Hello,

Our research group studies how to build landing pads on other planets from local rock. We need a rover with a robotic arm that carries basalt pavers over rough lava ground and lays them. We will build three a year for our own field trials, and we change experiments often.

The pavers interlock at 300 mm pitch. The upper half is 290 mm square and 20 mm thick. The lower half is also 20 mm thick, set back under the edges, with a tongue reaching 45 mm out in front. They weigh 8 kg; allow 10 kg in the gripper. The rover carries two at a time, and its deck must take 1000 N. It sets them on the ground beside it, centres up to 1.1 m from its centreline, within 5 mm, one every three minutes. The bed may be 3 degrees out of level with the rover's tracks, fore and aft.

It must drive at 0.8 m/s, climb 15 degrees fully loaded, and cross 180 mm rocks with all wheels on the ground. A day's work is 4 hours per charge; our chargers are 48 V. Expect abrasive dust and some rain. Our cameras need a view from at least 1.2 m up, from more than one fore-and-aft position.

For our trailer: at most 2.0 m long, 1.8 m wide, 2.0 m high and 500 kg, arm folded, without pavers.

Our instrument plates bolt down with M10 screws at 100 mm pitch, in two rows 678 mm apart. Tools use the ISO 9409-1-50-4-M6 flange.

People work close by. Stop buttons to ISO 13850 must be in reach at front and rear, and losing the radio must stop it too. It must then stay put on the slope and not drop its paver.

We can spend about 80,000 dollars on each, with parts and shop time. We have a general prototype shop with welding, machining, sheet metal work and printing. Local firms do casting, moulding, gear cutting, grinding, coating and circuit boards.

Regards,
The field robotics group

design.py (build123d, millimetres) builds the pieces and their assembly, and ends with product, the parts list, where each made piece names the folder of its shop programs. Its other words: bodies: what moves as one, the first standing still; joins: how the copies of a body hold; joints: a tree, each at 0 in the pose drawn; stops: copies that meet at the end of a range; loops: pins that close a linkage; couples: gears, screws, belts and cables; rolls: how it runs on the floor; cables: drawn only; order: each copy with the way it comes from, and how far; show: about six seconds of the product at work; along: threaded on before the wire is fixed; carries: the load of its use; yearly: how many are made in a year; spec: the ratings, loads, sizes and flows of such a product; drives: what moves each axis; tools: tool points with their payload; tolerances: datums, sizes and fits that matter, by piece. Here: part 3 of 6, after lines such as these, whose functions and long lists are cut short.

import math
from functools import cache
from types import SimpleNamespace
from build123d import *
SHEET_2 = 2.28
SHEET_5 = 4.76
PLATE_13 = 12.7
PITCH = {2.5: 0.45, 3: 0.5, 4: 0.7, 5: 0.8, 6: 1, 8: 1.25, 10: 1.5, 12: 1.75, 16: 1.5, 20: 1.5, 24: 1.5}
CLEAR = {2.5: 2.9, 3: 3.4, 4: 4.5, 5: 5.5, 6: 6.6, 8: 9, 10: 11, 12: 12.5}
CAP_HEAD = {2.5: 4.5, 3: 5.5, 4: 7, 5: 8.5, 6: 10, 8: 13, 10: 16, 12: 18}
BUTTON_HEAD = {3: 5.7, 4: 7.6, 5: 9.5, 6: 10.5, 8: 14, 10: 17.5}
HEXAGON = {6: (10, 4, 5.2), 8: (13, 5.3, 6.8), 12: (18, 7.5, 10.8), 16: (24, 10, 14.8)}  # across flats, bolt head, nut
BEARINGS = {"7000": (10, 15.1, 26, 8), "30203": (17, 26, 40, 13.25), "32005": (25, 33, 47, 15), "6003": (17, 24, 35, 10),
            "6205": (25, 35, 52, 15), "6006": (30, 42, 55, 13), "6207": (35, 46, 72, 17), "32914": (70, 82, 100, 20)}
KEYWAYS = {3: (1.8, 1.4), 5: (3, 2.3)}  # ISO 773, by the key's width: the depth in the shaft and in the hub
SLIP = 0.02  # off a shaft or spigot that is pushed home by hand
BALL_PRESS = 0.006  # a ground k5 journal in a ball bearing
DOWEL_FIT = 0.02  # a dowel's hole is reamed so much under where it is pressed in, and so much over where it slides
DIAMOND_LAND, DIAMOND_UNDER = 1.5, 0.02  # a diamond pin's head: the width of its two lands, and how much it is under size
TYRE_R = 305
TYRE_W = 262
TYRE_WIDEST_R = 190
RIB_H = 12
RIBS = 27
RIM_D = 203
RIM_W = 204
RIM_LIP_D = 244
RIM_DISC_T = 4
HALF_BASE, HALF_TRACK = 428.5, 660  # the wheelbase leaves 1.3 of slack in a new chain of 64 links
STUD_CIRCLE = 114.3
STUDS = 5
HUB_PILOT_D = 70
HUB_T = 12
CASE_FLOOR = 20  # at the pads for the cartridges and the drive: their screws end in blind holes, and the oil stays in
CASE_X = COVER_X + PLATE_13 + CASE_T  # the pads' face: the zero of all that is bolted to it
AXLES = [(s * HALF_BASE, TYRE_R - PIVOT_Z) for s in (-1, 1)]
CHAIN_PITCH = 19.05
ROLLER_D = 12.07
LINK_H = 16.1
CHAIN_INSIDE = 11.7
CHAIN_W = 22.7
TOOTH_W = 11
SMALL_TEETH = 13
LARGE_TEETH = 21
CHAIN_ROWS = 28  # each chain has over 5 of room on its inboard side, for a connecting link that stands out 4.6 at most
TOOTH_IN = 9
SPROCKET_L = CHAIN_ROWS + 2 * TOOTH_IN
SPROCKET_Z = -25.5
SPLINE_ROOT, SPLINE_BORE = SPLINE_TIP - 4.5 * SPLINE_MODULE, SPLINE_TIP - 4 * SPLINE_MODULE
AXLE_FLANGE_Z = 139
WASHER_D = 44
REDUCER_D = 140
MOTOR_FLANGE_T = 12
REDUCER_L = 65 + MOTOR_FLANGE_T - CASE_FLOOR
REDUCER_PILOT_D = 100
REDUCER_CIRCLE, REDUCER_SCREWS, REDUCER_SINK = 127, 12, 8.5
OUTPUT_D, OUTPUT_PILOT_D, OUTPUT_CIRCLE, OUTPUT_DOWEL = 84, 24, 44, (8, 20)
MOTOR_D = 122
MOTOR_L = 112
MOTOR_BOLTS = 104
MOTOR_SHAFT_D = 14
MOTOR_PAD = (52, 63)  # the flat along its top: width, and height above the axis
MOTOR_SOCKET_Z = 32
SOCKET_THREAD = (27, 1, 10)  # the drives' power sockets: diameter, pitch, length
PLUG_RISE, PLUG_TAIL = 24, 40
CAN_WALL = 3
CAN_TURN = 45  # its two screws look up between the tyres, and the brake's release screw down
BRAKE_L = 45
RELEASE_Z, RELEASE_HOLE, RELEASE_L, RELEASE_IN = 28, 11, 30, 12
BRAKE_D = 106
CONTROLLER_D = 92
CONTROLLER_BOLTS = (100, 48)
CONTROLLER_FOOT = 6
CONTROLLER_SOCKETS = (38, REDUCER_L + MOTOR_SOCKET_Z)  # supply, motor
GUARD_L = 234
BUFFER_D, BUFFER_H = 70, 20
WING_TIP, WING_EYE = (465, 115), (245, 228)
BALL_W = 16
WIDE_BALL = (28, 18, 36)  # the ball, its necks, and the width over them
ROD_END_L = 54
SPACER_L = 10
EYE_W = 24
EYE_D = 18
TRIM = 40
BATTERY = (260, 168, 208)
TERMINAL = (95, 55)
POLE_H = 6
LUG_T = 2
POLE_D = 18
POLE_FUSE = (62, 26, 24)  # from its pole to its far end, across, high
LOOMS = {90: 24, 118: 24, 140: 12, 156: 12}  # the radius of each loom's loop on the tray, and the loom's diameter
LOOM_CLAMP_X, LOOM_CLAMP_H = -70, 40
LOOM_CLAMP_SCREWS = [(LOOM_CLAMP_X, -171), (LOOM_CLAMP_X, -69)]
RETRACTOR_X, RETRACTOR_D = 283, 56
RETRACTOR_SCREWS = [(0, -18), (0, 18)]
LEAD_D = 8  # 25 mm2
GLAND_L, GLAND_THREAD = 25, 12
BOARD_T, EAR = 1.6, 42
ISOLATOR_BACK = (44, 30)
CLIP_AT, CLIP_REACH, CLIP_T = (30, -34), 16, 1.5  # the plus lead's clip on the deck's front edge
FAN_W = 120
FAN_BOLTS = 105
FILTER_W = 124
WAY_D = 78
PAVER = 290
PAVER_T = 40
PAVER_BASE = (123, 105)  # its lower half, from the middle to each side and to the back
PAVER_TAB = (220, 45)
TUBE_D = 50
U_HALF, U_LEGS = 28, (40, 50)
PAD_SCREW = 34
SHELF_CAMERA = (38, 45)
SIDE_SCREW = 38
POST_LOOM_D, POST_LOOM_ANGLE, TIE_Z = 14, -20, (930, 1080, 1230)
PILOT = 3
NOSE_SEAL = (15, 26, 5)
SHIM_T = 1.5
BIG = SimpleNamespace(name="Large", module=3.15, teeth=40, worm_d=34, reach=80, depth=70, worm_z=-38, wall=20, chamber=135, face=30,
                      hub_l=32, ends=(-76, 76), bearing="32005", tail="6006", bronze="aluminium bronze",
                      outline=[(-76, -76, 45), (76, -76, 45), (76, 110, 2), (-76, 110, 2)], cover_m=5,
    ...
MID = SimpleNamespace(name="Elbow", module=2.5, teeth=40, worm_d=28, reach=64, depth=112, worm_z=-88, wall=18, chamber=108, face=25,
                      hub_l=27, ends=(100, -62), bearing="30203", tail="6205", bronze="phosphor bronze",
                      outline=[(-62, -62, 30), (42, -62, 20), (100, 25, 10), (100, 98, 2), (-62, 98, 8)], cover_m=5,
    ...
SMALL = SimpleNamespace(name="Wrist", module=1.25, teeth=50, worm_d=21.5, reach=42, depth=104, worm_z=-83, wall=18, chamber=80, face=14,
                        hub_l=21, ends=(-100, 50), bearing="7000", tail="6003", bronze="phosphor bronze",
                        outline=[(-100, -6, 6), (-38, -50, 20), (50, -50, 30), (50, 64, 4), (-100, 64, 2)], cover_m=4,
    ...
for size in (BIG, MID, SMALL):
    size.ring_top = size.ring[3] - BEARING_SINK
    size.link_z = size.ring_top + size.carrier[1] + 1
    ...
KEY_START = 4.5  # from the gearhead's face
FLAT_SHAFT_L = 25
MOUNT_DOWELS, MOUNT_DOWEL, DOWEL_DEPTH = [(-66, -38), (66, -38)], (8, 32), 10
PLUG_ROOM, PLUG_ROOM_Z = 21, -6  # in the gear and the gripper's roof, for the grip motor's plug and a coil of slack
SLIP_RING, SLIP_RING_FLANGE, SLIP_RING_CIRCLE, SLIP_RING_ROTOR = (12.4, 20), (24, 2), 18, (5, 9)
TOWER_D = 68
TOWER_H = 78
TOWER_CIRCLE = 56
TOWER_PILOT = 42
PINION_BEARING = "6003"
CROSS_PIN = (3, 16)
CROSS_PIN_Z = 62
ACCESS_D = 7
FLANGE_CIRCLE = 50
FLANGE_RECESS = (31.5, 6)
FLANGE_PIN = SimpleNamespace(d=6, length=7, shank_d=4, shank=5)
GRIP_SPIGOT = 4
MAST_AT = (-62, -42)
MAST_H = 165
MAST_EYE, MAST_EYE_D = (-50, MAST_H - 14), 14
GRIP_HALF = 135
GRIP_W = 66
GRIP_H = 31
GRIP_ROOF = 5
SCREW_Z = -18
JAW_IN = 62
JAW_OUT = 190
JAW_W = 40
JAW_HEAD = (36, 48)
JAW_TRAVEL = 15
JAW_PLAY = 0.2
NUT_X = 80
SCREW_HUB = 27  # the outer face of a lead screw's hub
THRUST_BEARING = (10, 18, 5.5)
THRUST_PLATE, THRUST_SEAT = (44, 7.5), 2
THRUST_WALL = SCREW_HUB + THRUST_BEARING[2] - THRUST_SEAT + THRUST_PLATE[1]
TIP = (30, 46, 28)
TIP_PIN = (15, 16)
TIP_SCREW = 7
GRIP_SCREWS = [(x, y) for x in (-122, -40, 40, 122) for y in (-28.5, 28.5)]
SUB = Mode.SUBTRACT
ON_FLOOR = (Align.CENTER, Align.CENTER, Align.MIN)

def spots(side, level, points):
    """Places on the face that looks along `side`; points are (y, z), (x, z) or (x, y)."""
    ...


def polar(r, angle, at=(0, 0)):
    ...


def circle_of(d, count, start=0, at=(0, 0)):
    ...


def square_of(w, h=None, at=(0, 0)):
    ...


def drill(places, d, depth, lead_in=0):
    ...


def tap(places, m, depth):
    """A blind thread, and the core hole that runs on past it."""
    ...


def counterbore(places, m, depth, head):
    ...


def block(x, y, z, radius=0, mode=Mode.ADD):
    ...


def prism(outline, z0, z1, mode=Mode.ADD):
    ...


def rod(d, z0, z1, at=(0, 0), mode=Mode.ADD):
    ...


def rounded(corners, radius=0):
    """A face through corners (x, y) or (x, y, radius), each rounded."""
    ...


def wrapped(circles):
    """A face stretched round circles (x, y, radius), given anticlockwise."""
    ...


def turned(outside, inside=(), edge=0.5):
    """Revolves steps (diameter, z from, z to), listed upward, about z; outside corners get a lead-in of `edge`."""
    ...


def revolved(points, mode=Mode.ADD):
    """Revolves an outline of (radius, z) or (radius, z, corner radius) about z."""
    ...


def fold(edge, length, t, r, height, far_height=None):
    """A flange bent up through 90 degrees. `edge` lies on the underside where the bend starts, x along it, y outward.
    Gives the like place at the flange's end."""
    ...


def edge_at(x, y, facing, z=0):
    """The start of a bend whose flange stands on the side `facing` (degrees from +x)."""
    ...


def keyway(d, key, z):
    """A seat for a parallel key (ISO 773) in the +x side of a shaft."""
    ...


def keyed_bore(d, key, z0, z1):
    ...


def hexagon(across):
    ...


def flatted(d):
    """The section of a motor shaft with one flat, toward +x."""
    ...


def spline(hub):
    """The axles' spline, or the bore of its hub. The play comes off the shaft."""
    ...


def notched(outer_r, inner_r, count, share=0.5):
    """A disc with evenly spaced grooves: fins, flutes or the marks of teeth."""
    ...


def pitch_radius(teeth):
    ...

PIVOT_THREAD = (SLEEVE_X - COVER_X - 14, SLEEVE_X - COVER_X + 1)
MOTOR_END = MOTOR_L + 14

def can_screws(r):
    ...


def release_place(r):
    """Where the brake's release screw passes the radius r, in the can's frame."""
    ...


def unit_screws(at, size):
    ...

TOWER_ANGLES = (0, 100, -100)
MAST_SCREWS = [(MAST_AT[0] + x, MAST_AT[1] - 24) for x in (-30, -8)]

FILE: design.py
def make_roll_tower():
    _, _, seat, width = BEARINGS[PINION_BEARING]
    with BuildPart() as part:
        turned([(TOWER_PILOT - SLIP, -PILOT, 0), (TOWER_D, 0, TOWER_H)],
               [(seat, -PILOT, width - PILOT), (seat - 4, width - PILOT, TOWER_H - 2 * PILOT),
                (BEARINGS[MID.bearing][2], TOWER_H - 2 * PILOT, TOWER_H)])
        tap(spots("-Z", 0, [polar(TOWER_CIRCLE / 2, a + 180) for a in TOWER_ANGLES]), 4, 11)
        tap(spots("+Z", TOWER_H, square_of(MID.flange_bolts)), 4, 10)
        drill(spots("+X", TOWER_D / 2, [(0, CROSS_PIN_Z)]), ACCESS_D, TOWER_D)  # to drive the pinion's pin in and out
    return part.part


def make_cable_mast():
    """Lies on its face: y runs up from the plate, the foot stands in +z."""
    t, r = SHEET_5, 6
    with BuildPart() as part:
        prism(rounded([(-40, t + r, 0), (2, t + r, 0), (2, 30, 5), (-42, MAST_H, 6), (-66, MAST_H, 6), (-40, 70, 20)]), 0, t)
        fold(edge_at(-19, t + r, -90), 42, t, r, 34)
        drill(spots("+Z", t, [MAST_EYE]), MAST_EYE_D, t)
        drill(spots("-Y", 0, [(x - MAST_AT[0], MAST_AT[1] - y) for x, y in MAST_SCREWS]), CLEAR[4], t)
    return part.part


def grip_outline():
    x, y = GRIP_HALF, GRIP_W / 2
    return rounded([(-x, -y), (x, -y), (x, y), (21, y), (21, 96), (-21, 96), (-21, y), (-x, y)], 5)


def make_gripper_body():  # z = 0 lies on the tool flange
    room, head = (-GRIP_H, -GRIP_ROOF), JAW_HEAD[1] / 2 + JAW_PLAY
    inner, outer = JAW_IN - JAW_TRAVEL, JAW_IN + JAW_HEAD[0] + JAW_TRAVEL
    with BuildPart() as part:
        prism(grip_outline(), -GRIP_H, 0)
        block((-GRIP_HALF, GRIP_HALF), (-9, 9), room, mode=SUB)
        block((-THRUST_WALL, THRUST_WALL), (-26, 26), room, 4, SUB)
        block((-15, 15), (0, 90), room, 4, SUB)
        for s in (-1, 1):
            block(sorted((s * inner, s * outer)), (-head, head), room, 3.5, SUB)
            block(sorted((s * (outer - 5), s * GRIP_HALF)), (-JAW_W / 2 - JAW_PLAY, JAW_W / 2 + JAW_PLAY), room, mode=SUB)
        drill(spots("+Z", 0, circle_of(FLANGE_CIRCLE, 4, 45)), CLEAR[6], GRIP_ROOF)
        rod(FLANGE_RECESS[0] - SLIP, 0, GRIP_SPIGOT)
        drill(spots("+Z", GRIP_SPIGOT, [(0, 0)]), PLUG_ROOM, GRIP_SPIGOT + GRIP_ROOF)
        drill(spots("+Z", 0, [(FLANGE_CIRCLE / 2, 0)]), FLANGE_PIN.shank_d - DOWEL_FIT, GRIP_ROOF)
        tap(spots("-Z", -GRIP_H, GRIP_SCREWS), 3, 8)
    return part.part


def make_thrust_plate():  # passes a jaw's force from the lead screw's bearing to the body's wall
    (w, t), h = THRUST_PLATE, (GRIP_H - GRIP_ROOF) / 2 - 0.1
    with BuildPart() as part:
        block((-w / 2, w / 2), (-h, h), (0, t), 2)
        drill(spots("-Z", 0, [(0, 0)]), THRUST_BEARING[1] + 0.5, THRUST_SEAT)  # the washer centres itself on the balls
        drill(spots("-Z", 0, [(0, 0)]), THRUST_BEARING[0] + 1, t)
    return part.part


GRIP_MOTOR_SCREWS = [(0, -7), (0, 24)]


def make_gripper_cover():
    with BuildPart() as part:
        prism(grip_outline(), 0, SHEET_2)
        drill(spots("+Z", SHEET_2, GRIP_SCREWS + GRIP_MOTOR_SCREWS), CLEAR[3], SHEET_2)
        drill(spots("+Z", SHEET_2, circle_of(FLANGE_CIRCLE, 4, 45)), ACCESS_D, SHEET_2)  # the gripper comes off whole
    return part.part


NUT = (16, 20, 20)


def make_jaw():
    w, head, neck, top = JAW_W / 2, JAW_HEAD[1] / 2, JAW_IN + JAW_HEAD[0], -GRIP_ROOF - JAW_PLAY
    with BuildPart() as part:
        half = [(JAW_IN, -head, 4), (neck, -head, 3.6), (neck, -w, 0), (JAW_OUT, -w, 0)]
        prism(rounded(half + [(x, -y, r) for x, y, r in half[::-1]]), JAW_PLAY - GRIP_H, top)
        for s in (-1, 1):  # corner reliefs
            rod(6.6, -GRIP_H, top, (neck + 3.3, s * w), SUB)
        block((JAW_IN - 5, JAW_IN + 78), (-5.5, 5.5), (SCREW_Z - 6, top), 4, SUB)
        block((NUT_X - NUT[0] / 2 - 0.05, NUT_X + NUT[0] / 2 + 0.05), (-NUT[1] / 2 - 0.1, NUT[1] / 2 + 0.1), (SCREW_Z - NUT[2] / 2, top),
              3.3, SUB)
        tap(spots("+X", JAW_OUT, [(s * TIP_SCREW, SCREW_Z) for s in (-1, 1)]), 5, 16)
    return part.part


def make_jaw_tip():
    length, w, h = TIP
    with BuildPart() as part:
        block((0, length), (-w / 2, w / 2), (-h / 2, h / 2), 5)
        counterbore(spots("+X", length, [(s * TIP_SCREW, 0) for s in (-1, 1)]), 5, length, 8)
        drill(spots("+Z", h / 2, [(TIP_PIN[0], s * TIP_PIN[1]) for s in (-1, 1)]), 6 - DOWEL_FIT, h)
    return part.part


# ================================================================ standard parts
def make_screw(kind, m, length):
    with BuildPart() as part:
        revolved([(0, -length), (m / 2 - min(0.6, 0.12 * m), -length), (m / 2, min(0.6, 0.12 * m) - length), (m / 2, 0), (0, 0)])
        if kind == "ISO4017":
            prism(hexagon(HEXAGON[m][0]), 0, HEXAGON[m][1])
        elif kind == "ISO4762":
            revolved([(0, 0), (CAP_HEAD[m] / 2, 0), (CAP_HEAD[m] / 2, 0.9 * m), (CAP_HEAD[m] / 2 - 0.1 * m, m), (0, m)])
            prism(hexagon(0.8 * m), 0.45 * m, m, SUB)
        else:
            r = BUTTON_HEAD[m] / 2
            revolved([(0, 0), (r, 0), (r, 0.1 * m), (0.88 * r, 0.25 * m), (0.42 * r, 0.55 * m), (0, 0.55 * m)])
            prism(hexagon(0.6 * m), 0.2 * m, m, SUB)
    return part.part


def make_nut(kind, m):
    across, _, height = HEXAGON[m]
    with BuildPart() as part:
        prism(hexagon(across), 0, m / 2 if kind == "ISO4035" else height)
        if kind == "ISO7040":
            revolved([(0, height), (0.47 * across, height), (0.4 * across, height + 0.3 * m), (0, height + 0.3 * m)])
        rod(m, 0, 2 * m, mode=SUB)
    return part.part


def make_screw_plug(m):
    with BuildPart() as part:
        turned([(m, -m / 2, 0), (m + 5, 0, m / 5)])
        prism(hexagon(m / 2), -3, m / 5, SUB)
    return part.part


def make_wing_screw():
    with BuildPart() as part:
        revolved([(0, -12), (1.5, -12), (2, -11.5), (2, 0), (4, 0), (3, 4.5), (0, 4.5)])
        for s in (-1, 1):
            wing = rounded([(s * 2, 1), (s * 10, 4, 2), (s * 9, 11, 2), (s * 2, 4)])
            extrude(wing.moved(Location(Plane.XZ)), 0.8, both=True)
    return part.part


def make_release_screw():
    with BuildPart() as part:
        revolved([(0, -RELEASE_L), (1, -RELEASE_L), (4, 3 - RELEASE_L), (4, 0), (0, 0)])
        prism(notched(12.5, 11, 12), 0, 10)
    return part.part


def make_o_ring(bore, cord):
    with BuildPart() as part:
        Torus((bore + cord) / 2, cord / 2)
    return part.part


def make_gland():
    with BuildPart() as part:
        turned([(16, -GLAND_THREAD, 0), (15, 0, 7), (21, 7, GLAND_L - 5), (17, GLAND_L - 5, GLAND_L)], edge=1)
        prism(hexagon(20), 0, 4)
        rod(LEAD_D, -GLAND_THREAD, GLAND_L, mode=SUB)
    return part.part


def make_p_clip():
    """Its tab lies on z = 0, and its loop runs along x, below the tab."""
    r = LEAD_D / 2 + CLIP_T
    with BuildPart() as part:
        block((-6, 6), (-CLIP_REACH, 6), (0, CLIP_T))
        with Locations(*spots("+X", 0, [(-CLIP_REACH, -LEAD_D / 2)])):
            Cylinder(r, 12)
            Cylinder(LEAD_D / 2, 12, mode=SUB)
        rod(CLEAR[5], 0, CLIP_T, mode=SUB)
    return part.part


def make_rod_cap():
    with BuildPart() as part:
        turned([(10, -4, 2)], [(5.8, -4, 0), (0, 0, 2)])
    return part.part


def make_cable_tie():
    """Round a gantry post, and the loom on its +x side."""
    post, loom = TUBE_D / 2, POST_LOOM_D / 2
    with BuildPart() as part:
        for more, mode in ((1.2, Mode.ADD), (0, SUB)):
            prism(wrapped([(0, 0, post + more), (post + loom, 0, loom + more)]), -2.4, 2.4, mode)
        block((-3, 3), (-post - 5, -post - 0.5), (-4, 4))
    return part.part


def make_nipple():
    with BuildPart() as part:
        turned([(6, -5, 0.2), (4, 0.2, 6), (6.5, 6, 10)], edge=1)
        prism(hexagon(7), 0.2, 3.5)
    return part.part


def make_ring(bore, d, width, edge=0):
    with BuildPart() as part:
        turned([(d, 0, width)], [(bore, 0, width)], edge)
    return part.part


def make_diamond_pin(d, length, shank_d, shank):
    """Its round shank is pressed in up to the shoulder, at z = 0. Its head is cut back to two lands on the y axis: they bear across the
    line to the other seat."""
    head = d - DIAMOND_UNDER
    x, y = DIAMOND_LAND / 2, math.sqrt(head ** 2 - DIAMOND_LAND ** 2) / 2
    with BuildPart() as part:
        turned([(shank_d, -shank, 0), (head, 0, length)], edge=d / 10)
        for s in (-1, 1):
            prism(rounded([(s * x, -y), (s * x, -d), (s * d, -d), (s * d, d), (s * x, d), (s * x, y), (s * 0.35 * d, 0)]), 0, length, SUB)
    return part.part


def make_stud(m, length):
    with BuildPart() as part:
        turned([(m, -length, 0)])
    return part.part


def make_bearing_ring(code, outer):
    bore, inner, d, width = BEARINGS[code]
    play = 0.05 * outer
    track = [(inner + 2 * play, 0, width / 3 + play), (0.96 * inner + 2 * play, width / 3 + play, 2 * width / 3 - play),
             (inner + 2 * play, 2 * width / 3 - play, width)]
    with BuildPart() as part:
        turned(*(([(d, 0, width)], track) if outer else (track, [(bore, 0, width)])), 0.3)
    return part.part


def make_key(w, h, length):
    """Lies along z; x runs from the floor of its seat."""
    with BuildPart() as part:
        outline = rounded([(-w / 2, -length / 2), (w / 2, -length / 2), (w / 2, length / 2), (-w / 2, length / 2)], w / 2)
        extrude(outline.moved(Location(Plane.YZ)), h, dir=(1, 0, 0))
    return part.part


def make_lip_seal(bore, d, width):
    r, R = bore / 2, d / 2
    with BuildPart() as part:
        revolved([(R, 0), (R, width), (r + 0.3, width), (r, width - 0.8), (r + 1.2, width - 2), (r, 2), (r + 1.5, 0.5),
                  (r + 2.4, width - 2.5), (R - 1.5, width - 2.5), (R - 1.5, 0)])
    return part.part


def make_cross_roller(ring, circles, count, holes, outer):
    bore, race, d, width = ring
    play = 0.05 * outer
    track = [(race - 2 + 2 * play, 0, width / 3 - play), (race + 3 + 2 * play, width / 3 - play, 2 * width / 3 + play),
             (race - 2 + 2 * play, 2 * width / 3 + play, width)]
    with BuildPart() as part:
        if outer:
            turned([(d, 0, width)], track, 0)
        else:
            turned(track, [(bore, 0, width)], 0)
        drill(spots("+Z", width, circle_of(circles[outer], count)), holes[outer], width)
    return part.part


def make_locknut():
    with BuildPart() as part:
        turned([(92, -12, -2), (BEARINGS["32914"][1], -2, 0)], [(BEARINGS["32914"][0], -12, 0)])
        with PolarLocations(46, 4):
            Box(7, 8, 24, mode=SUB)
    return part.part


def make_rod_end(ball):
    with BuildPart() as part:
        if ball:
            Sphere(11)
            block((-11, 11), (-11, 11), (-BALL_W / 2, BALL_W / 2), mode=Mode.INTERSECT)
            rod(12, -BALL_W, BALL_W, mode=SUB)
        else:
            rod(32, -6, 6)
            with Locations(*spots("+X", 10, [(0, 0)])):
                Cylinder(5.99, ROD_END_L - 10, align=ON_FLOOR)
            Sphere(11.02, mode=SUB)
    return part.part


def make_wide_rod_end(ball):
    d, neck, width = WIDE_BALL
    with BuildPart() as part:
        if ball:
            Sphere(d / 2)
            rod(neck, -width / 2, width / 2)
            rod(12, -width, width, mode=SUB)
        else:
            rod(40, -6, 6)
            with Locations(*spots("+X", 10, [(0, 0)])):
                Cylinder(5.99, ROD_END_L - 10, align=ON_FLOOR)
            Sphere(d / 2 + 0.02, mode=SUB)
    return part.part


def make_u_bolt(leg):
    with BuildPart() as part:
        revolve(Face(Wire.make_circle(3)).moved(Location((0, -U_HALF, 0))), Axis.X, 180)
        for s in (-1, 1):
            rod(6, 0, leg, (0, s * U_HALF))
    return part.part


SHACKLE_EYE = 13
SHACKLE_R = PLATE_13 / 2 + SPACER_L + SHACKLE_EYE / 2


def make_shackle():
    with BuildPart() as part:
        revolve(Face(Wire.make_circle(6)).moved(Location((0, -SHACKLE_R, -38))), Axis((0, 0, -38), (1, 0, 0)), 180)
        for s in (-1, 1):
            rod(12, -38, 0, (0, s * SHACKLE_R))
        with Locations(*(spots("+Y", s * SHACKLE_R, [(0, 0)])[0] for s in (-1, 1))):
            Cylinder(12, SHACKLE_EYE)
        with Locations(Plane.XZ):
            Cylinder(CLEAR[12] / 2, 4 * SHACKLE_R, mode=SUB)
    return part.part


def make_buffer():
    with BuildPart() as part:
        turned([(10, -12, 0), (BUFFER_D, 0, BUFFER_H)], edge=1)
    return part.part


def make_tube_plug(wall, hole):
    with BuildPart() as part:
        turned([(TUBE_D - 2 * wall + 0.8, -12, 0), (TUBE_D, 0, 4)], [(TUBE_D - 10, -12, 1), (hole, 1, 4)], 1)
    return part.part


def make_blanking_plug():
    with BuildPart() as part:
        turned([(ACCESS_D + 0.5, -6, 0), (ACCESS_D + 3, 0, 1)], edge=0.4)
    return part.part


def make_grommet(bore, d, t):
    lip = d + (3 if bore > 10 else 1)
    with BuildPart() as part:
        turned([(lip, -2, 0), (d, 0, t), (lip, t, t + 2)], [(bore, -2, t + 2)], 0.3)
    return part.part


def make_loom_bush():
    r, top = WAY_D / 2 - 4, PLATE_13 + 6
    with BuildPart() as part:
        revolved([(r, -4, 3), (WAY_D / 2 - 0.1, -4), (WAY_D / 2 - 0.1, PLATE_13), (r + 13, PLATE_13), (r + 13, top), (r, top, 10)])
    return part.part


def make_loom_clamp():
    (x, front), (_, rear) = LOOM_CLAMP_SCREWS
    with BuildPart() as part:
        block((x - 15, x + 15), (front - 8, rear + 8), (0, LOOM_CLAMP_H), 3)
        for r, d in LOOMS.items():
            drill(spots("+X", x + 15, [(-r, LOOM_CLAMP_H / 2)]), d, 30)
        drill(spots("+Z", LOOM_CLAMP_H, LOOM_CLAMP_SCREWS), CLEAR[6], LOOM_CLAMP_H)
    return part.part


def make_retractor():
    with BuildPart() as part:
        turned([(RETRACTOR_D, 0, 50)], edge=3)
        drill(spots("-Z", 0, RETRACTOR_SCREWS), 5, 10)
    return part.part

# ================================================================ bought units: wheels and traction drive
def make_tyre():
    half, crown, lift = TYRE_W / 2, TYRE_R - RIB_H - TYRE_WIDEST_R, 0.88
    sections = []
    for angle in range(0, 81, 10):
        turn = math.radians(angle)
        z, r = half * math.sin(turn) ** 0.95, TYRE_WIDEST_R + crown * math.cos(turn) ** lift
        rib = RIB_H * (1 - 0.6 * (angle / 80) ** 4)
        sweep = -9 * math.sin(math.radians(min(angle * 1.9, 110))) - 2.5 * (angle / 80) ** 3  # the chevron
        edges = []
        for k in range(RIBS):
            mid = 360 * k / RIBS + sweep
            corners = [(*polar(radius, mid + a), z) for radius, a in ((r, -1.9), (r + rib, -0.7), (r + rib, 0.7), (r, 1.9))]
            edges += [Edge.make_line(a, b) for a, b in zip(corners, corners[1:])]
            edges.append(Edge.make_three_point_arc(corners[-1], (*polar(r, mid + 180 / RIBS), z), (*polar(r, mid + 360 / RIBS - 1.9), z)))
        sections.append(Wire(edges))
    top, shoulder = z, r - 3
    with BuildPart() as part:
        add(Solid.make_loft(sections))
        revolved([(0, -1), (TYRE_R - RIB_H - 10, -1), (TYRE_R - RIB_H - 14, 70, 70), (TYRE_WIDEST_R + 10, half - 8, 50),
                  (RIM_D / 2 + 12, RIM_W / 2 - 14), (RIM_D / 2, RIM_W / 2 - 14), (RIM_D / 2, RIM_W / 2),
                  (RIM_LIP_D / 2 + 1, RIM_W / 2), (TYRE_WIDEST_R - 30, top - 1, 60), (shoulder, top + 0.5), (0, top + 0.5)], SUB)
        mirror(about=Plane.XY)
    return part.part


RIM_DISC = CASE_X + AXLE_FLANGE_Z + HUB_T - HALF_TRACK


def make_rim():
    r, w, lip = RIM_D / 2, RIM_W / 2, RIM_LIP_D / 2
    outside = [(r - 10, 0), (r - 10, 45), (r, 62), (r, w), (lip, w), (lip, w + 5), (r - 3, w + 3, 4), (r - 3, 63), (r - 13, 46)]
    with BuildPart() as part:
        revolved([(x, -z, *c) for x, z, *c in outside[:0:-1]] + outside[1:])
        turned([(2 * r - 24, RIM_DISC, RIM_DISC + RIM_DISC_T)], [(HUB_PILOT_D + 0.2, RIM_DISC, RIM_DISC + RIM_DISC_T)], 0)
        drill(spots("+Z", RIM_DISC + RIM_DISC_T, circle_of(STUD_CIRCLE, STUDS)), 12.6, RIM_DISC_T)
        with Locations(Plane((0, r - 8, 50), z_dir=(0, -1, 1.2))):
            Cylinder(4, 36, align=ON_FLOOR)  # valve
    return part.part


def sprocket_teeth(teeth):
    tip, root = pitch_radius(teeth) + 0.3 * ROLLER_D, pitch_radius(teeth) - 1.2 * ROLLER_D
    gap = math.degrees(0.68 * ROLLER_D / tip)
    return rounded([p for k in range(teeth)
                    for p in (polar(tip, 360 * k / teeth - gap), (*polar(root, 360 * k / teeth), ROLLER_D / 2),
                              polar(tip, 360 * k / teeth + gap))])


def sprocket_rows(teeth, rows):
    """Gives the diameter of the shoulders on which the chain's plates ride."""
    shoulder = 2 * pitch_radius(teeth) - LINK_H - 0.1
    for z in rows:
        rod(shoulder, z - 7, z + 7)
        prism(sprocket_teeth(teeth), z - TOOTH_W / 2, z + TOOTH_W / 2)
    return shoulder


def make_axle_sprocket():
    with BuildPart() as part:
        rod(WASHER_D, 0, SPROCKET_L)
        rod(64, 2, SPROCKET_L - 2)
        sprocket_rows(LARGE_TEETH, [TOOTH_IN])
        prism(spline(hub=True), 0, SPROCKET_L, SUB)
        drill(spots("-Z", 0, [(0, 0)]) + spots("+Z", SPROCKET_L, [(0, 0)]), SPLINE_BORE - 0.2, 1, 2.5)  # lead-ins
    return part.part


OUTPUT_SCREWS, OUTPUT_DOWELS = circle_of(OUTPUT_CIRCLE, 6), circle_of(OUTPUT_CIRCLE, 2, 30)
DRIVE_SPROCKET_L, OUTPUT_SINK = SPROCKET_L - SPROCKET_Z - CASE_FLOOR, 8.5


def make_drive_sprocket():
    with BuildPart() as part:
        rod(sprocket_rows(SMALL_TEETH, [TOOTH_IN, TOOTH_IN + CHAIN_ROWS]), 0, DRIVE_SPROCKET_L)
        drill(spots("+Z", DRIVE_SPROCKET_L, [(0, 0)]), OUTPUT_PILOT_D, DRIVE_SPROCKET_L, 0.5)
        drill(spots("+Z", DRIVE_SPROCKET_L, OUTPUT_DOWELS), OUTPUT_DOWEL[0] - DOWEL_FIT, DOWEL_DEPTH)
        counterbore(spots("-Z", 0, OUTPUT_SCREWS), 8, DRIVE_SPROCKET_L, OUTPUT_SINK)
    return part.part


def make_chain():
    small, large, span = pitch_radius(SMALL_TEETH), pitch_radius(LARGE_TEETH), math.hypot(*AXLES[0])
    band = wrapped([(0, 0, small + LINK_H / 2), (span, 0, large + LINK_H / 2)]) - wrapped([(0, 0, small - LINK_H / 2),
            (span, 0, large - LINK_H / 2)])
    lean = math.degrees(math.asin((large - small) / span))
    with BuildPart() as part:
        for z in (-CHAIN_INSIDE / 2 - 3.5, CHAIN_INSIDE / 2):
            prism(band.faces()[0], z, z + 3.5)
        with Locations(*[polar(k * CHAIN_PITCH, s * lean, polar(small, s * (90 + lean))) for s in (-1, 1) for k in range(2, 22)]):
            Cylinder(ROLLER_D / 2, CHAIN_W)
    return part.part


MOTOR_KEY = (5, 5, 20)


def make_reducer(piece):
    # its cycloid discs and its bearings aren't drawn, and it stands on the motor's axis
    face, r = -CASE_FLOOR, OUTPUT_D / 2
    with BuildPart() as part:
        if piece == "case":
            turned([(REDUCER_PILOT_D - SLIP, face + 0.5, 0), (REDUCER_D, 0, REDUCER_L)])
            block((-MOTOR_D / 2, MOTOR_D / 2), (-MOTOR_D / 2, MOTOR_D / 2), (REDUCER_L - MOTOR_FLANGE_T, REDUCER_L), 6)
            revolved([(0, face), (r + 0.05, face), (r + 0.05, 5), (r + 8.05, 5), (r + 8.05, 20.2), (25.05, 20.2), (25.05, 30.1),
                      (15.05, 30.1), (15.05, REDUCER_L - 3), (40, REDUCER_L - 3), (40, REDUCER_L), (0, REDUCER_L)], SUB)
            counterbore(spots("+Z", REDUCER_L, circle_of(REDUCER_CIRCLE, REDUCER_SCREWS)), 6, REDUCER_L, REDUCER_SINK)
            drill(spots("+Z", REDUCER_L, square_of(MOTOR_BOLTS)), 8, MOTOR_FLANGE_T)
        elif piece == "output":
            turned([(OUTPUT_PILOT_D - SLIP, face - 5, face), (OUTPUT_D, face, 5.1), (OUTPUT_D + 16, 5.1, 20.1)])
            drill(spots("-Z", face, OUTPUT_SCREWS), 8, 15)
            drill(spots("-Z", face, OUTPUT_DOWELS), OUTPUT_DOWEL[0] + DOWEL_FIT, DOWEL_DEPTH + 2)
        else:
            turned([(50, 20.3, 30), (30, 30, REDUCER_L - 4)], edge=0)
            keyed_bore(MOTOR_SHAFT_D, MOTOR_KEY, REDUCER_L - 32, REDUCER_L)
    return part.part


LEAD_DUCT = (0, -42)
BRAKE_CIRCLE = 96
CAN = Pos(0, 0, MOTOR_L) * Rot(0, 0, CAN_TURN)  # on the motor
BRAKE_RELEASE = Pos(0, 0, -MOTOR_END) * CAN * release_place(BRAKE_D / 2)
MOTOR_SOCKET = spots("+Y", MOTOR_PAD[1] + 2, [(0, MOTOR_SOCKET_Z)])[0]
CONTROLLER_PLACES = spots("+X", CONTROLLER_D / 2 + 2, [(0, z) for z in CONTROLLER_SOCKETS])


def power_sockets(places):
    """Threaded bosses; a plug's nut goes down to the place."""
    d, _, length = SOCKET_THREAD
    with Locations(*(p * Pos(0, 0, -10) for p in places)):
        Cylinder(d / 2, 10 + length, align=ON_FLOOR)


def make_angled_plug():
    """Its lead leaves toward +x."""
    d, _, length = SOCKET_THREAD
    with BuildPart() as part:
        revolved([(0, length), (d / 2, length), (d / 2, 0), (16, 0, 1), (16, 11, 1), (13, 11), (13, PLUG_RISE + 13, 8), (0, PLUG_RISE + 13)])
        with Locations(*spots("+X", 0, [(0, PLUG_RISE)])):
            Cylinder(11.5, PLUG_TAIL, align=ON_FLOOR)
    return part.part


def make_traction_motor(rotor):
    with BuildPart() as part:
        if rotor:
            w, h, length = MOTOR_KEY
            rod(MOTOR_SHAFT_D - SLIP, -30, 0)
            block((0, MOTOR_SHAFT_D / 2 + h - KEYWAYS[w][0]), (-w / 2, w / 2), (-7 - length, -7))
            prism(flatted(MOTOR_SHAFT_D), 0, MOTOR_END + BRAKE_L + 14)
            turned([(20, -2, 15.1), (64, 15.1, MOTOR_L - 5.1), (20, MOTOR_L - 5.1, MOTOR_END - 2)], edge=0)
        else:
            turned([(80 - SLIP, -3, 0), (MOTOR_D - 12, 0, MOTOR_L), (MOTOR_D - 2 * CAN_WALL - 0.1, MOTOR_L, MOTOR_END)])
            block((-MOTOR_D / 2, MOTOR_D / 2), (-MOTOR_D / 2, MOTOR_D / 2), (0, 10), 6)
            prism(notched(MOTOR_D / 2, MOTOR_D / 2 - 5.5, 32), 10, MOTOR_L)
            block((-MOTOR_PAD[0] / 2, MOTOR_PAD[0] / 2), (MOTOR_D / 3, MOTOR_PAD[1]), (10, MOTOR_L), 2)
            power_sockets([MOTOR_SOCKET])
            revolved([(0, -3), (10.05, -3), (10.05, 15), (32.5, 15), (32.5, MOTOR_L - 5), (10.05, MOTOR_L - 5), (10.05, MOTOR_END),
                      (0, MOTOR_END)], SUB)
            drill(spots("+Z", 10, square_of(MOTOR_BOLTS)), CLEAR[8], 10)
            drill(spots("+Z", MOTOR_END, circle_of(BRAKE_CIRCLE, 3)), 5, 12)
            drill(spots("+Z", MOTOR_END, [LEAD_DUCT]), 9, 36)
            drill([CAN * p for p in can_screws(MOTOR_D / 2 - CAN_WALL)], 4, 9)
    return part.part


def make_brake(disc):
    # the wedge by which the release screw lifts its armature isn't drawn
    with BuildPart() as part:
        if disc:
            turned([(26, 2, 6.1), (76, 6.1, 13.9), (26, 13.9, 20)], edge=0)
            prism(flatted(MOTOR_SHAFT_D), 0, BRAKE_L, SUB)
        else:
            turned([(BRAKE_D, 0, BRAKE_L)], [(26.2, 0, 6), (76.4, 6, 14), (26.2, 14, BRAKE_L)])
            drill(spots("+Z", BRAKE_L, circle_of(BRAKE_CIRCLE, 3)), CLEAR[5], BRAKE_L)
            drill(spots("+Z", BRAKE_L, [LEAD_DUCT]), 7, BRAKE_L)
            drill(spots("+Z", BRAKE_L, circle_of(62, 2)), 3, 8)
            drill([BRAKE_RELEASE], 8, RELEASE_IN + 6)
    return part.part


def make_shaft_encoder():
    with BuildPart() as part:
        turned([(50, 0, 22)], [(MOTOR_SHAFT_D + 0.4, 0, 17), (0, 17, 22)], 1)
        prism(wrapped([(-31, 0, 5), (31, 0, 5)]) - Face(Wire.make_circle(20)), 0, 3)
        drill(spots("+Z", 3, circle_of(62, 2)), CLEAR[3], 3)
    return part.part


def make_traction_controller():
    with BuildPart() as part:
        turned([(CONTROLLER_D, 0, 16), (CONTROLLER_D - 8, 16, GUARD_L - 40), (CONTROLLER_D, GUARD_L - 40, GUARD_L - 4)], edge=1.5)
        prism(notched(CONTROLLER_D / 2, CONTROLLER_D / 2 - 3.5, 20), 16, GUARD_L - 40)
        power_sockets(CONTROLLER_PLACES)
        x, y = (v / 2 + 8 for v in CONTROLLER_BOLTS)
        block((-x, x), (-y, y), (0, CONTROLLER_FOOT), 6)
        drill(spots("+Z", CONTROLLER_FOOT, square_of(*CONTROLLER_BOLTS)), CLEAR[6], CONTROLLER_FOOT)
    return part.part


def make_trim_actuator(ram):
    length = 2 * WING_EYE[0]
    with BuildPart() as part:
        rod(40, -EYE_W / 2, EYE_W / 2, (length * ram, 0))
        if ram:
            with Locations(*spots("+X", 280, [(0, 0)])):
                Cylinder(18, 20, align=ON_FLOOR)
                Cylinder(14, length - 280 - 24, align=ON_FLOOR)
            block((length - 30, length), (-12, 12), (-EYE_W / 2 + 1, EYE_W / 2 - 1))
        else:
            block((0, 30), (-15, 15), (-EYE_W / 2 + 1, EYE_W / 2 - 1))
            block((26, 70), (-100, 24), (-30, 30), 10)
            block((70, 380), (-21, 21), (-21, 21))
            with Locations(*spots("+X", 70, [(-60, 0)])):
                Cylinder(37.5, 180, align=ON_FLOOR)
            drill(spots("+X", 380, [(0, 0)]), 28.1, 60)
            drill(spots("+X", 300 + TRIM, [(0, 0)]), 36.1, 20 + 2 * TRIM)
        rod(EYE_D, -EYE_W, EYE_W, (length * ram, 0), SUB)
    return part.part


# ================================================================ bought units: electrics and sensors
BATTERY_POLES = spots("+Z", BATTERY[2] + POLE_H, [(s * TERMINAL[0], TERMINAL[1]) for s in (-1, 1)])


def make_battery():
    length, width, height = BATTERY
    with BuildPart() as part:
        Box(length, width, height, align=ON_FLOOR)
        chamfer(part.edges().group_by(Axis.Z)[0], 4)
        for s in (-1, 1):
            rod(POLE_D, height, height + POLE_H, (s * TERMINAL[0], TERMINAL[1]))
        drill(BATTERY_POLES, 6, 12)
    return part.part


def make_pole_fuse():
    """Only its tongue is bolted to the pole. The fuse and the lead's insulated stud lie beside it, under a lid."""
    length, width, height = POLE_FUSE
    with BuildPart() as part:
        rod(14, 0, LUG_T)
        block((0, 16), (-4, 4), (0, LUG_T))
        block((16, length), (-width / 2, width / 2), (-POLE_H, height - POLE_H), 4)
        rod(6.4, 0, LUG_T, mode=SUB)
    return part.part


def make_pole_boot():
    """Open toward +x for the lead."""
    with BuildPart() as part:
        turned([(POLE_D + 5, 0, 16)], [(POLE_D - 0.4, 0, 14), (0, 14, 16)], 1)
        block((0, POLE_D), (-4.5, 4.5), (0, 14), mode=SUB)
    return part.part


def make_unit(length, width, height):
    """A cased module with two M4 holes beneath, cooling ribs and a block of keyed sockets at each end."""
    with BuildPart() as part:
        block((-length / 2, length / 2), (-width / 2, width / 2), (0, height), 3)
        with Locations((0, 0, height)):
            with GridLocations(8, 1, int(length / 16), 1):
                Box(3, width, 6, mode=SUB)
        for s in (-1, 1):
            block(sorted((s * (length / 2 - 4), s * (length / 2 - 14))), (-12, 12), (height, height + 8))
        drill(spots("-Z", 0, unit_screws((0, 0), (length,))), 4, 9)
    return part.part


def make_switch(piece):
    """A stop button's box, its mushroom, or the isolator with its key."""
    with BuildPart() as part:
        if piece == "mushroom":
            revolved([(0, 38), (11, 38), (11, 48), (21, 48), (21, 62, 10), (0, 62)])
        else:
            block((-32, 32), (-32, 32), (0, 38), 8)
            block((-EAR - 8, EAR + 8), (-10, 10), (0, 4), 5)
            drill(spots("+Z", 4, [(s * EAR, 0) for s in (-1, 1)]), CLEAR[5], 4)
        if piece == "isolator":
            block((-6, 6), (-26, 26), (38, 62), 5)
            rod(ISOLATOR_BACK[0], -ISOLATOR_BACK[1], 0)  # the cover over its studs, which are wired on the bench
    return part.part


def make_connector(d):
    with BuildPart() as part:
        turned([(d, -9, 0), (1.5 * d, 0, 14), (1.8 * d, 14, 34), (1.4 * d, 34, 52), (d, 52, 60)], edge=1)
    return part.part


def make_lid_fitting(d, height):
    """A puck antenna, a push button or a membrane vent, on an M16 thread."""
    with BuildPart() as part:
        revolved([(0, -14), (8, -14), (8, 0), (d / 2, 0), (d / 2, height, height / 2), (0, height)])
    return part.part


def make_fan():
    with BuildPart() as part:
        block((-FAN_W / 2, FAN_W / 2), (-FAN_W / 2, FAN_W / 2), (0, 25), 6)
        rod(FAN_W - 6, 0, 25, mode=SUB)
        rod(44, 2, 25)
        with Locations((0, 0, 22)):
            with PolarLocations(0, 5):
                Box(FAN_W / 2 - 2, 14, 3, align=(Align.MIN, Align.CENTER, Align.MIN))
        drill(spots("+Z", 25, square_of(FAN_BOLTS)), 4, 25)
    return part.part


def make_fan_filter(mat):
    w = FILTER_W / 2
    window = rounded([(x, y) for s in (1, -1) for x, y in ((s * (w - 10), -s * (w - 22)), (s * (w - 10), s * (w - 22)),
            (s * (w - 22), s * (w - 10)), (-s * (w - 22), s * (w - 10)))], 8)
    with BuildPart() as part:
        if mat:
            prism(window, 1, 9)
        else:
            block((-w, w), (-w, w), (0, 10), 6)
            prism(window, 0, 10, SUB)
            counterbore(spots("+Z", 10, square_of(FAN_BOLTS)), 4, 10, 5)
    return part.part


def footed():
    """The foot that the gantry's sensors share."""
    rod(2 * PAD_SCREW + 14, 0, 5)
    drill(spots("+Z", 5, [(0, s * PAD_SCREW) for s in (-1, 1)]), CLEAR[5], 5)


def make_anemometer(cups):
    with BuildPart() as part:
        if cups:
            turned([(6, 80, 96.2), (24, 96.2, 116)], edge=2)
            for k in range(3):
                with Locations(Rot(0, 0, 120 * k) * Pos(0, 0, 104)):
                    Box(72, 4, 4, align=(Align.MIN, Align.CENTER, Align.CENTER))
                with Locations(Rot(0, 0, 120 * k) * Pos(88, 2, 104) * Rot(90, 0, 0)):
                    Sphere(26, arc_size1=0, align=None)
                with Locations(Rot(0, 0, 120 * k) * Pos(88, 2, 104)):
                    Sphere(24, rotation=(90, 0, 0), mode=SUB)
        else:
            footed()
            turned([(38, 5, 80), (30, 80, 96)], [(0, 5, 80), (6.1, 80, 96)], 2)
    return part.part


def make_pedestal():
    with BuildPart() as part:
        footed()
        block((-28, 28), (-19, 19), (5, 62), 5)
        turned([(24, 62, 70), (52, 70, 104), (22, 104, 114), (6, 114, 121)], edge=2)
    return part.part


def make_dome_camera(dome):
    with BuildPart() as part:
        if dome:
            revolved([(0, 18), (40, 18), (40, 58, 39), (0, 58)])
        else:
            revolved([(0, -22), (58, -22), (58, 0, 8), (45, 18, 3), (0, 18)])
            block((-14, 14), (-62, -40), (-20, 2), 3)
            drill(spots("-Y", -62, [(0, -9)]), 6, 9)
    return part.part


def make_side_camera(lens):
    with BuildPart() as part:
        if lens:
            revolved([(0, 46), (19, 46), (19, 62, 14), (0, 62)])
        else:
            revolved([(0, 0), (50, 0), (50, 46, 22), (0, 46)])
            drill(spots("-Z", 0, [(0, s * SIDE_SCREW) for s in (-1, 1)]), 4, 9)
    return part.part


def make_shelf_camera():
    """Hangs from z = 0 and looks along y."""
    with BuildPart() as part:
        block((-9, 9), (-SHELF_CAMERA[1] - 9, SHELF_CAMERA[1] + 9), (-16, 0), 4)
        with Locations(Location(Plane.XZ) * Pos(0, -42, 0)):
            Cylinder(32, 130)
        drill(spots("+Y", 65, [(0, -42)]), 52, 8)
        drill(spots("+Z", 0, [(0, s * SHELF_CAMERA[1]) for s in (-1, 1)]), 6, 12)
    return part.part


def make_antenna():
    with BuildPart() as part:
        revolved([(0, -14), (8, -14), (8, 0), (20, 0), (20, 95), (13, 120), (11, 150), (9, 410, 8), (0, 410)])
    return part.part


def make_tool_camera():
    with BuildPart() as part:
        turned([(16, -12, 0), (22, 0, 14), (28, 14, 92), (20, 92, 118)], edge=1)
        drill(spots("-Z", -12, [(0, 0)]), 10, 2)
    return part.part


def make_paver():
    (side, back), (width, reach) = PAVER_BASE, PAVER_TAB
    with BuildPart() as part:
        block((-side, side), (-side, back), (0, PAVER_T / 2))
        block((-PAVER / 2, PAVER / 2), (-PAVER / 2, PAVER / 2), (PAVER_T / 2, PAVER_T), 3)
        block((-width / 2, width / 2), (-PAVER / 2 - reach, 0), (0, PAVER_T / 2), 3)
    return part.part


# ================================================================ bought units: the arm's drives
def motor_lengths(j):
    return {52: (80, 100, 45), 42: (72, 80, 32), 32: (58, 76, 28)}[j.motor_d]


def key_place(j):
    return -KEY_START - j.key[2] / 2


def make_gearmotor(j, piece, pinned):
    head, motor, brake = motor_lengths(j)
    _, inner, seat, _ = BEARINGS[j.bearing]
    d, w, back, keyed = j.motor_d, j.flange / 2, head + motor, j.key and not pinned
    adapter = 18 * (j is BIG)
    with BuildPart() as part:
        if piece == "gearhead":
            turned([(seat - SLIP, -PILOT, 0), (d, 0, head)], [(inner + 4, -PILOT, -1), (j.shaft_d + 0.1, -1, 6), (d - 12, 6, 26),
                    (0, 26, head)])
            prism(rounded([(-w, -w), (w, -w), (w, w), (-w, w)], 4) - Face(Wire.make_circle(d / 2 - 1)), 0, 5)
            drill(spots("+Z", 5, square_of(j.flange_bolts)), CLEAR[j.flange_m], 5)
        elif piece == "motor flange":
            turned([(d + 2, head, head + adapter)], edge=1)
        elif piece == "motor":
            turned([(d - 2, head + adapter, back)], edge=1)
        elif piece == "brake":
            if j is BIG:
                block((-d / 2, d / 2), (-d / 2, d / 2), (back, back + brake), 4)
                drill(spots("+Z", back + brake, square_of(j.flange_bolts)), 10, brake)  # a driver passes to the flange's screws
            else:
                turned([(d - 2, back, back + brake - 12), (d - 6, back + brake - 12, back + brake)], edge=1)
            if keyed:  # the lever that releases it, drawn as part of it
                block((-d / 2 - 9, 0), (-4, 4), (back + 4, back + 12))
                block((-d / 2 - 9, -d / 2 - 6), (-6, 6), (back - 45, back + 12), 1)
        else:
            turned([(j.shaft_d, 0, 6.1), (d - 12.1, 6.1, 25.9)], edge=0)
            if keyed:
                turned([(j.shaft_d - SLIP, -KEY_START - j.key[2] - 1.5, 1)])
                keyway(j.shaft_d, j.key, key_place(j))
            else:
                prism(flatted(j.shaft_d), -FLAT_SHAFT_L, 0)
            if pinned:
                drill(spots("+X", j.shaft_d / 2, [(0, CROSS_PIN_Z - TOWER_H)]), CROSS_PIN[0] + DOWEL_FIT, j.shaft_d)
    return part.part


def make_worm_wheel(j):
    # its teeth are marked only, inside the pitch circle
    r = j.module * j.teeth / 2 - 0.1
    with BuildPart() as part:
        prism(notched(r, r - 1.2 * j.module, j.teeth), -j.face / 2, j.face / 2)
        for s in (-1, 1):
            rod(2 * r - 10 * j.module, *sorted((s * j.face / 5, s * j.face)), mode=SUB)
        rod(1.6 * j.seat, -j.hub_l / 2, j.hub_l / 2)
        prism(hexagon(j.seat), -j.hub_l / 2, j.hub_l / 2, SUB)
        drill(spots("+Z", j.hub_l / 2, [(0, 0)]), j.seat + 1, 0.1, 0.5)  # lead-in
    return part.part


def make_worm(j):
    # z = 0 is the motor's face; its thread is marked only, inside the pitch circle
    d, inner, _, width = BEARINGS[j.bearing]
    end, pitch = PILOT - abs(j.ends[1] - j.ends[0]), math.pi * j.module
    marks = [-abs(j.ends[0]) + pitch * k / 2 for k in range(-6, 6)]
    thread = [(j.worm_d - 0.2 if k % 2 == 0 else j.worm_d - 2.2 * j.module, a, b) for k, (a, b) in enumerate(zip(marks, marks[1:]))]
    with BuildPart() as part:
        turned([(d + BALL_PRESS, end, end + width), (inner - 1, end + width, marks[0]), *thread, (inner - 1, marks[-1], -PILOT - width),
                (d + BALL_PRESS, -PILOT - width, -PILOT)], edge=0)
        if j.key:
            keyed_bore(j.shaft_d, j.key, -KEY_START - j.key[2] - 3.5, 0)
            prism(hexagon(j.crank), end, end + 1.5 * j.crank, SUB)
        else:
            prism(flatted(j.shaft_d), -FLAT_SHAFT_L - 2, 0, SUB)
    return part.part


GRIP_PLUG_H = 7


def make_slip_ring(rotor):
    (d, length), (flange, t), (stub, reach) = SLIP_RING, SLIP_RING_FLANGE, SLIP_RING_ROTOR
    with BuildPart() as part:
        if rotor:
            turned([(stub, -reach, t + 0.1), (stub + 3, t + 0.1, length - 3.1)], edge=0)
        else:
            turned([(flange, 0, t), (d, t, length)], [(stub + 0.1, 0, t), (stub + 3.1, t, length - 3), (0, length - 3, length)], 0)
            drill(spots("+Z", t, circle_of(SLIP_RING_CIRCLE, 3)), CLEAR[2.5], t)
    return part.part


def make_thrust_washer(outer):
    bore, d, width = THRUST_BEARING
    return make_ring(bore + 0.2 * outer, d - 0.2 * (not outer), width / 2, 0.3)


def make_grip_motor(shaft):
    """Its shaft lies along x at z = 0."""
    with BuildPart() as part:
        if shaft:
            extrude(flatted(6).moved(Location(Plane.YZ.offset(-24))), 48, dir=(1, 0, 0))
            with Locations(Plane.YZ):
                Cylinder(9, 12)
        else:
            block((-12, 12), (-14, 32), (-GRIP_H - SCREW_Z, -GRIP_ROOF - SCREW_Z), 2)
            block((-5.5, 5.5), (-3, 3), (0, GRIP_PLUG_H - GRIP_ROOF - SCREW_Z), 1)  # its socket, with the plug
            with Locations(*spots("+Y", 32, [(0, 0)])):
                Cylinder(12, 54, align=ON_FLOOR)
            drill(spots("+X", 12, [(0, 0)]), 6.1, 24)
            drill(spots("+X", 6.1, [(0, 0)]), 18.2, 12.2)
            drill(spots("-Z", -GRIP_H - SCREW_Z, GRIP_MOTOR_SCREWS), 3, 4.5)
    return part.part


def make_lead_screw(nut):
    """Lies along z from the motor's middle; its hub is clamped on the flat of the motor's shaft."""
    with BuildPart() as part:
        if nut:
            extrude(rounded([(-NUT[1] / 2, -NUT[0] / 2), (NUT[1] / 2, -NUT[0] / 2), (NUT[1] / 2, NUT[0] / 2), (-NUT[1] / 2, NUT[0] / 2)],
                            3.5).moved(Location(Plane.XZ) * Pos(0, NUT_X, -NUT[2] / 2)), NUT[2], dir=(0, -1, 0))
            rod(10, 0, GRIP_HALF, mode=SUB)
        else:
            turned([(15, 13, SCREW_HUB), (10, SCREW_HUB, 118)])
            prism(flatted(6), 0, 24, SUB)
    return part.part


# ================================================================ parts list
OLIVE = "#4a5230 paint"
BLACK = "black paint"
WHITE = "white paint"
ALU = "aluminium"
ZINC = "zinc steel"
STAINLESS = "stainless steel"
AL = "aluminium 6061-T6"
AL_SHEET = "aluminium 5052-H32"
AL_HARD = "aluminium 7075-T6"
CRMO = "alloy steel 42CrMo4"
SS = "stainless steel 303"
PIECES, MAKERS = {}, {}


def male(d, start, end, pitch=None):
    return {"male": True, "d": d, "pitch": pitch or PITCH[d], "from": list(start), "to": list(end)}


def tapped(places, d, depth, pitch=None):
    return [{"male": False, "d": d, "pitch": pitch or PITCH[d], "from": list(p.position), "to": list((p * Pos(0, 0, -depth)).position)}
            for p in places]


def made(material, finish, *names, like=None, **more):
    for name in names:
        folder = like or name.lower().replace(" ", "_")
        PIECES[name], MAKERS[name] = {"folder": folder, "material": material, "finish": finish, **more}, (globals()["make_" + folder],)


def bought(name, sold_as, maker, finish=None, grams=None, **more):
    PIECES[name], MAKERS[name] = {"bought": sold_as, **{k: v for k, v in dict(finish=finish, grams=grams, **more).items() if v}}, maker
    return name


made(AL, OLIVE, "Side beam", "Left side beam", "Cross beam", "Payload rail", "Wing boss", "Lug", "Tow lug", "Battery cleat", "Rear deck",
     "Rear hatch")
made(AL_SHEET, OLIVE, "Battery tray", "Loom tray")
made(AL, BLACK, "Post lug", like="lug")
made(AL, "#dfe6d8 paint", "Beam cap", "Oval plate")
made(AL, "dark grey paint", "Rear cap", like="beam_cap")
made("rubber EPDM", "black rubber", "Lid gasket")
made("acetal (POM)", "#e02a34 plastic", "Jaw")
made(AL, "#3a3d40 anodised aluminium", "Rocker case", "Rocker cover", "Axle cartridge", "Pivot sleeve")
made(AL, BLACK, "Wing", "Guard plate", "Gantry bar", "Gantry post", "Knee brace", "Post foot", "Stay tube", "Stay plug", "Cable horn")
made(AL, "black anodised aluminium", "Large seal carrier", "Elbow seal carrier", "Wrist seal carrier")
made(AL, "#4d4660 anodised aluminium", "Upper tube", "Forearm tube")
made(AL, WHITE, "Sensor pad", "Camera shelf", "Side plate")
made(AL, BLACK, "Camera pad", like="sensor_pad")
made(AL, ALU, "Name plate", "Nut plate", "Post plug", "Encoder cap", "Battery strap", "Motor can", "Axle spacer", "Enclosure lid",
     "Enclosure bar", "Deck", "Front plate", "Long angle", "Corner angle", "Stay rod", "Stay collar",
     "Turret foot", "Turret cheek", "Shoulder fitting", "Forearm fitting", "Wrist bracket", "Tool plate", "Tool cover",
     "Roll tower", "Gripper body", "Gripper cover", "Jaw tip", "Enclosure rim", "Paver stop", "Stop shoe", "Slip ring cap",
     "Thrust plate")
made(AL_SHEET, ALU, "Enclosure", "Front tub", "Paver guide", "Rear guide", "Antenna bracket", "Cable mast")
made(AL_HARD, "hard anodised aluminium", "Roll gear")
made(CRMO, "blackened steel", "Axle", "Wing pin", "Roll pinion", "Stop pin")
made(CRMO, "blackened steel", "Pivot tube", threads=[male(70, (0, 0, PIVOT_THREAD[0]), (0, 0, PIVOT_THREAD[1]), 2)])
made(SS, STAINLESS, "End washer", "Guard rod", "Link spacer", "Short eye sleeve", "Long eye sleeve")
made("steel C45", BLACK, "Link rod")
made("phosphor bronze", "bronze", "Wing bush")
made("fabric", "#7d7a48 fabric", "Dust wrap")
made("FR4", "green", "Encoder board", "Stop board")

for size in (BIG, MID, SMALL):
    made(AL, ALU, *(f"{size.name} {kind}" for kind in ("housing", "cover", "worm cap")))
    made(AL_HARD, "hard anodised aluminium", f"{size.name} hub")
    ring = "crossed roller bearing {}x{}x{}, sealed, with mounting holes".format(size.ring[0], *size.ring[2:])
    holes = (size.ring_m, CLEAR[size.ring_m])
    bought(f"{size.name} bearing outer", ring, (make_cross_roller, size.ring, size.circles, size.holes, holes, 1), "steel",
           round(0.6 * size.grams[0]))
    bought(f"{size.name} bearing inner", ring, (make_cross_roller, size.ring, size.circles, size.holes, holes, 0), "steel",
           round(0.4 * size.grams[0]),
           threads=tapped(spots("+Z", size.ring[3], circle_of(size.circles[0], size.holes)), size.ring_m, size.ring[3]))
    gears = (f"worm reducer gear set, module {size.module}, {size.teeth}:1, self-locking, lapped to 3 arcmin of backlash, {size.bronze} wheel, "
             f"hexagon bore {size.seat}" + f", worm with keyed bore {size.shaft_d}" * bool(size.key))
    bought(f"{size.name} worm wheel", gears, (make_worm_wheel, size), "bronze", size.grams[1])
    shim = (*BEARINGS[size.tail][:2], SHIM_T)
    bought(f"{size.name} shim", "shim ring DIN 988 {}x{}x{}".format(*shim), (make_ring, shim[0] + 0.1, *shim[1:]), "steel")
    bought(f"{size.name} worm", gears, (make_worm, size), "steel", size.grams[2], material="case-hardening steel 16MnCr5")
    bought(f"{size.name} seal", "rotary shaft seal {}x{}x{} NBR".format(*size.seal), (make_lip_seal, *size.seal), "black rubber",
           material="rubber NBR")
for code in BEARINGS:
    # the pivot bearings' seals are Nilos rings, drawn as part of them
    kind, weight = {"6207": ("ball", 290), "32914": ("tapered roller", 490), "6003": ("ball", 39), "6205": ("ball", 130),
                    "6006": ("ball", 115), "7000": ("angular contact ball", 19), "30203": ("tapered roller", 80),
                    "32005": ("tapered roller", 115)}[code]
    sold = f"{kind} bearing {code} " + "{0}x{2}x{3}".format(*BEARINGS[code]) + {"30203": "", "32005": "", "6207": ", sealed, C3"}.get(code,
            ", sealed")
    bought(f"Bearing {code} inner", sold, (make_bearing_ring, code, False), "steel", round(0.4 * weight))
    bought(f"Bearing {code} outer", sold, (make_bearing_ring, code, True), "steel", round(0.6 * weight))
bought("Nose seal", "rotary shaft seal {}x{}x{} NBR".format(*NOSE_SEAL), (make_lip_seal, *NOSE_SEAL), "black rubber", material="rubber NBR")
for name, size, rating, weight in (("Base", BIG, "100 W 3400 rpm, 50:1", 1700), ("Shoulder", BIG, "200 W 3000 rpm, 75:1", 2000),
                                   ("Elbow", MID, "100 W 3000 rpm, 50:1", 1050), ("Wrist", SMALL, "30 W 3400 rpm, 20:1", 480),
                                   ("Roll", MID, "30 W 3400 rpm, 288:1, shaft cross drilled, multi-turn absolute", 900)):
    body, end = ("dark grey paint", ALU) if size is BIG else (ALU, BLACK)
    sold = f"brushless motor with planetary gearhead {size.motor_d} mm, 48 V {rating}, with brake and encoder"
    sold += f", brake with hand release, keyed shaft {size.shaft_d}" * bool(size.key and name != "Roll")
    motor = (("motor flange", ALU, 0.05), ("motor", body, 0.37)) if size is BIG else (("motor", body, 0.42),)
    for kind, finish, share in (("gearhead", BLACK, 0.35), *motor, ("brake", end, 0.15), ("motor shaft", "steel", 0.08)):
        bought(f"{name} {kind}", sold, (make_gearmotor, size, kind, name == "Roll"), finish, round(share * weight))
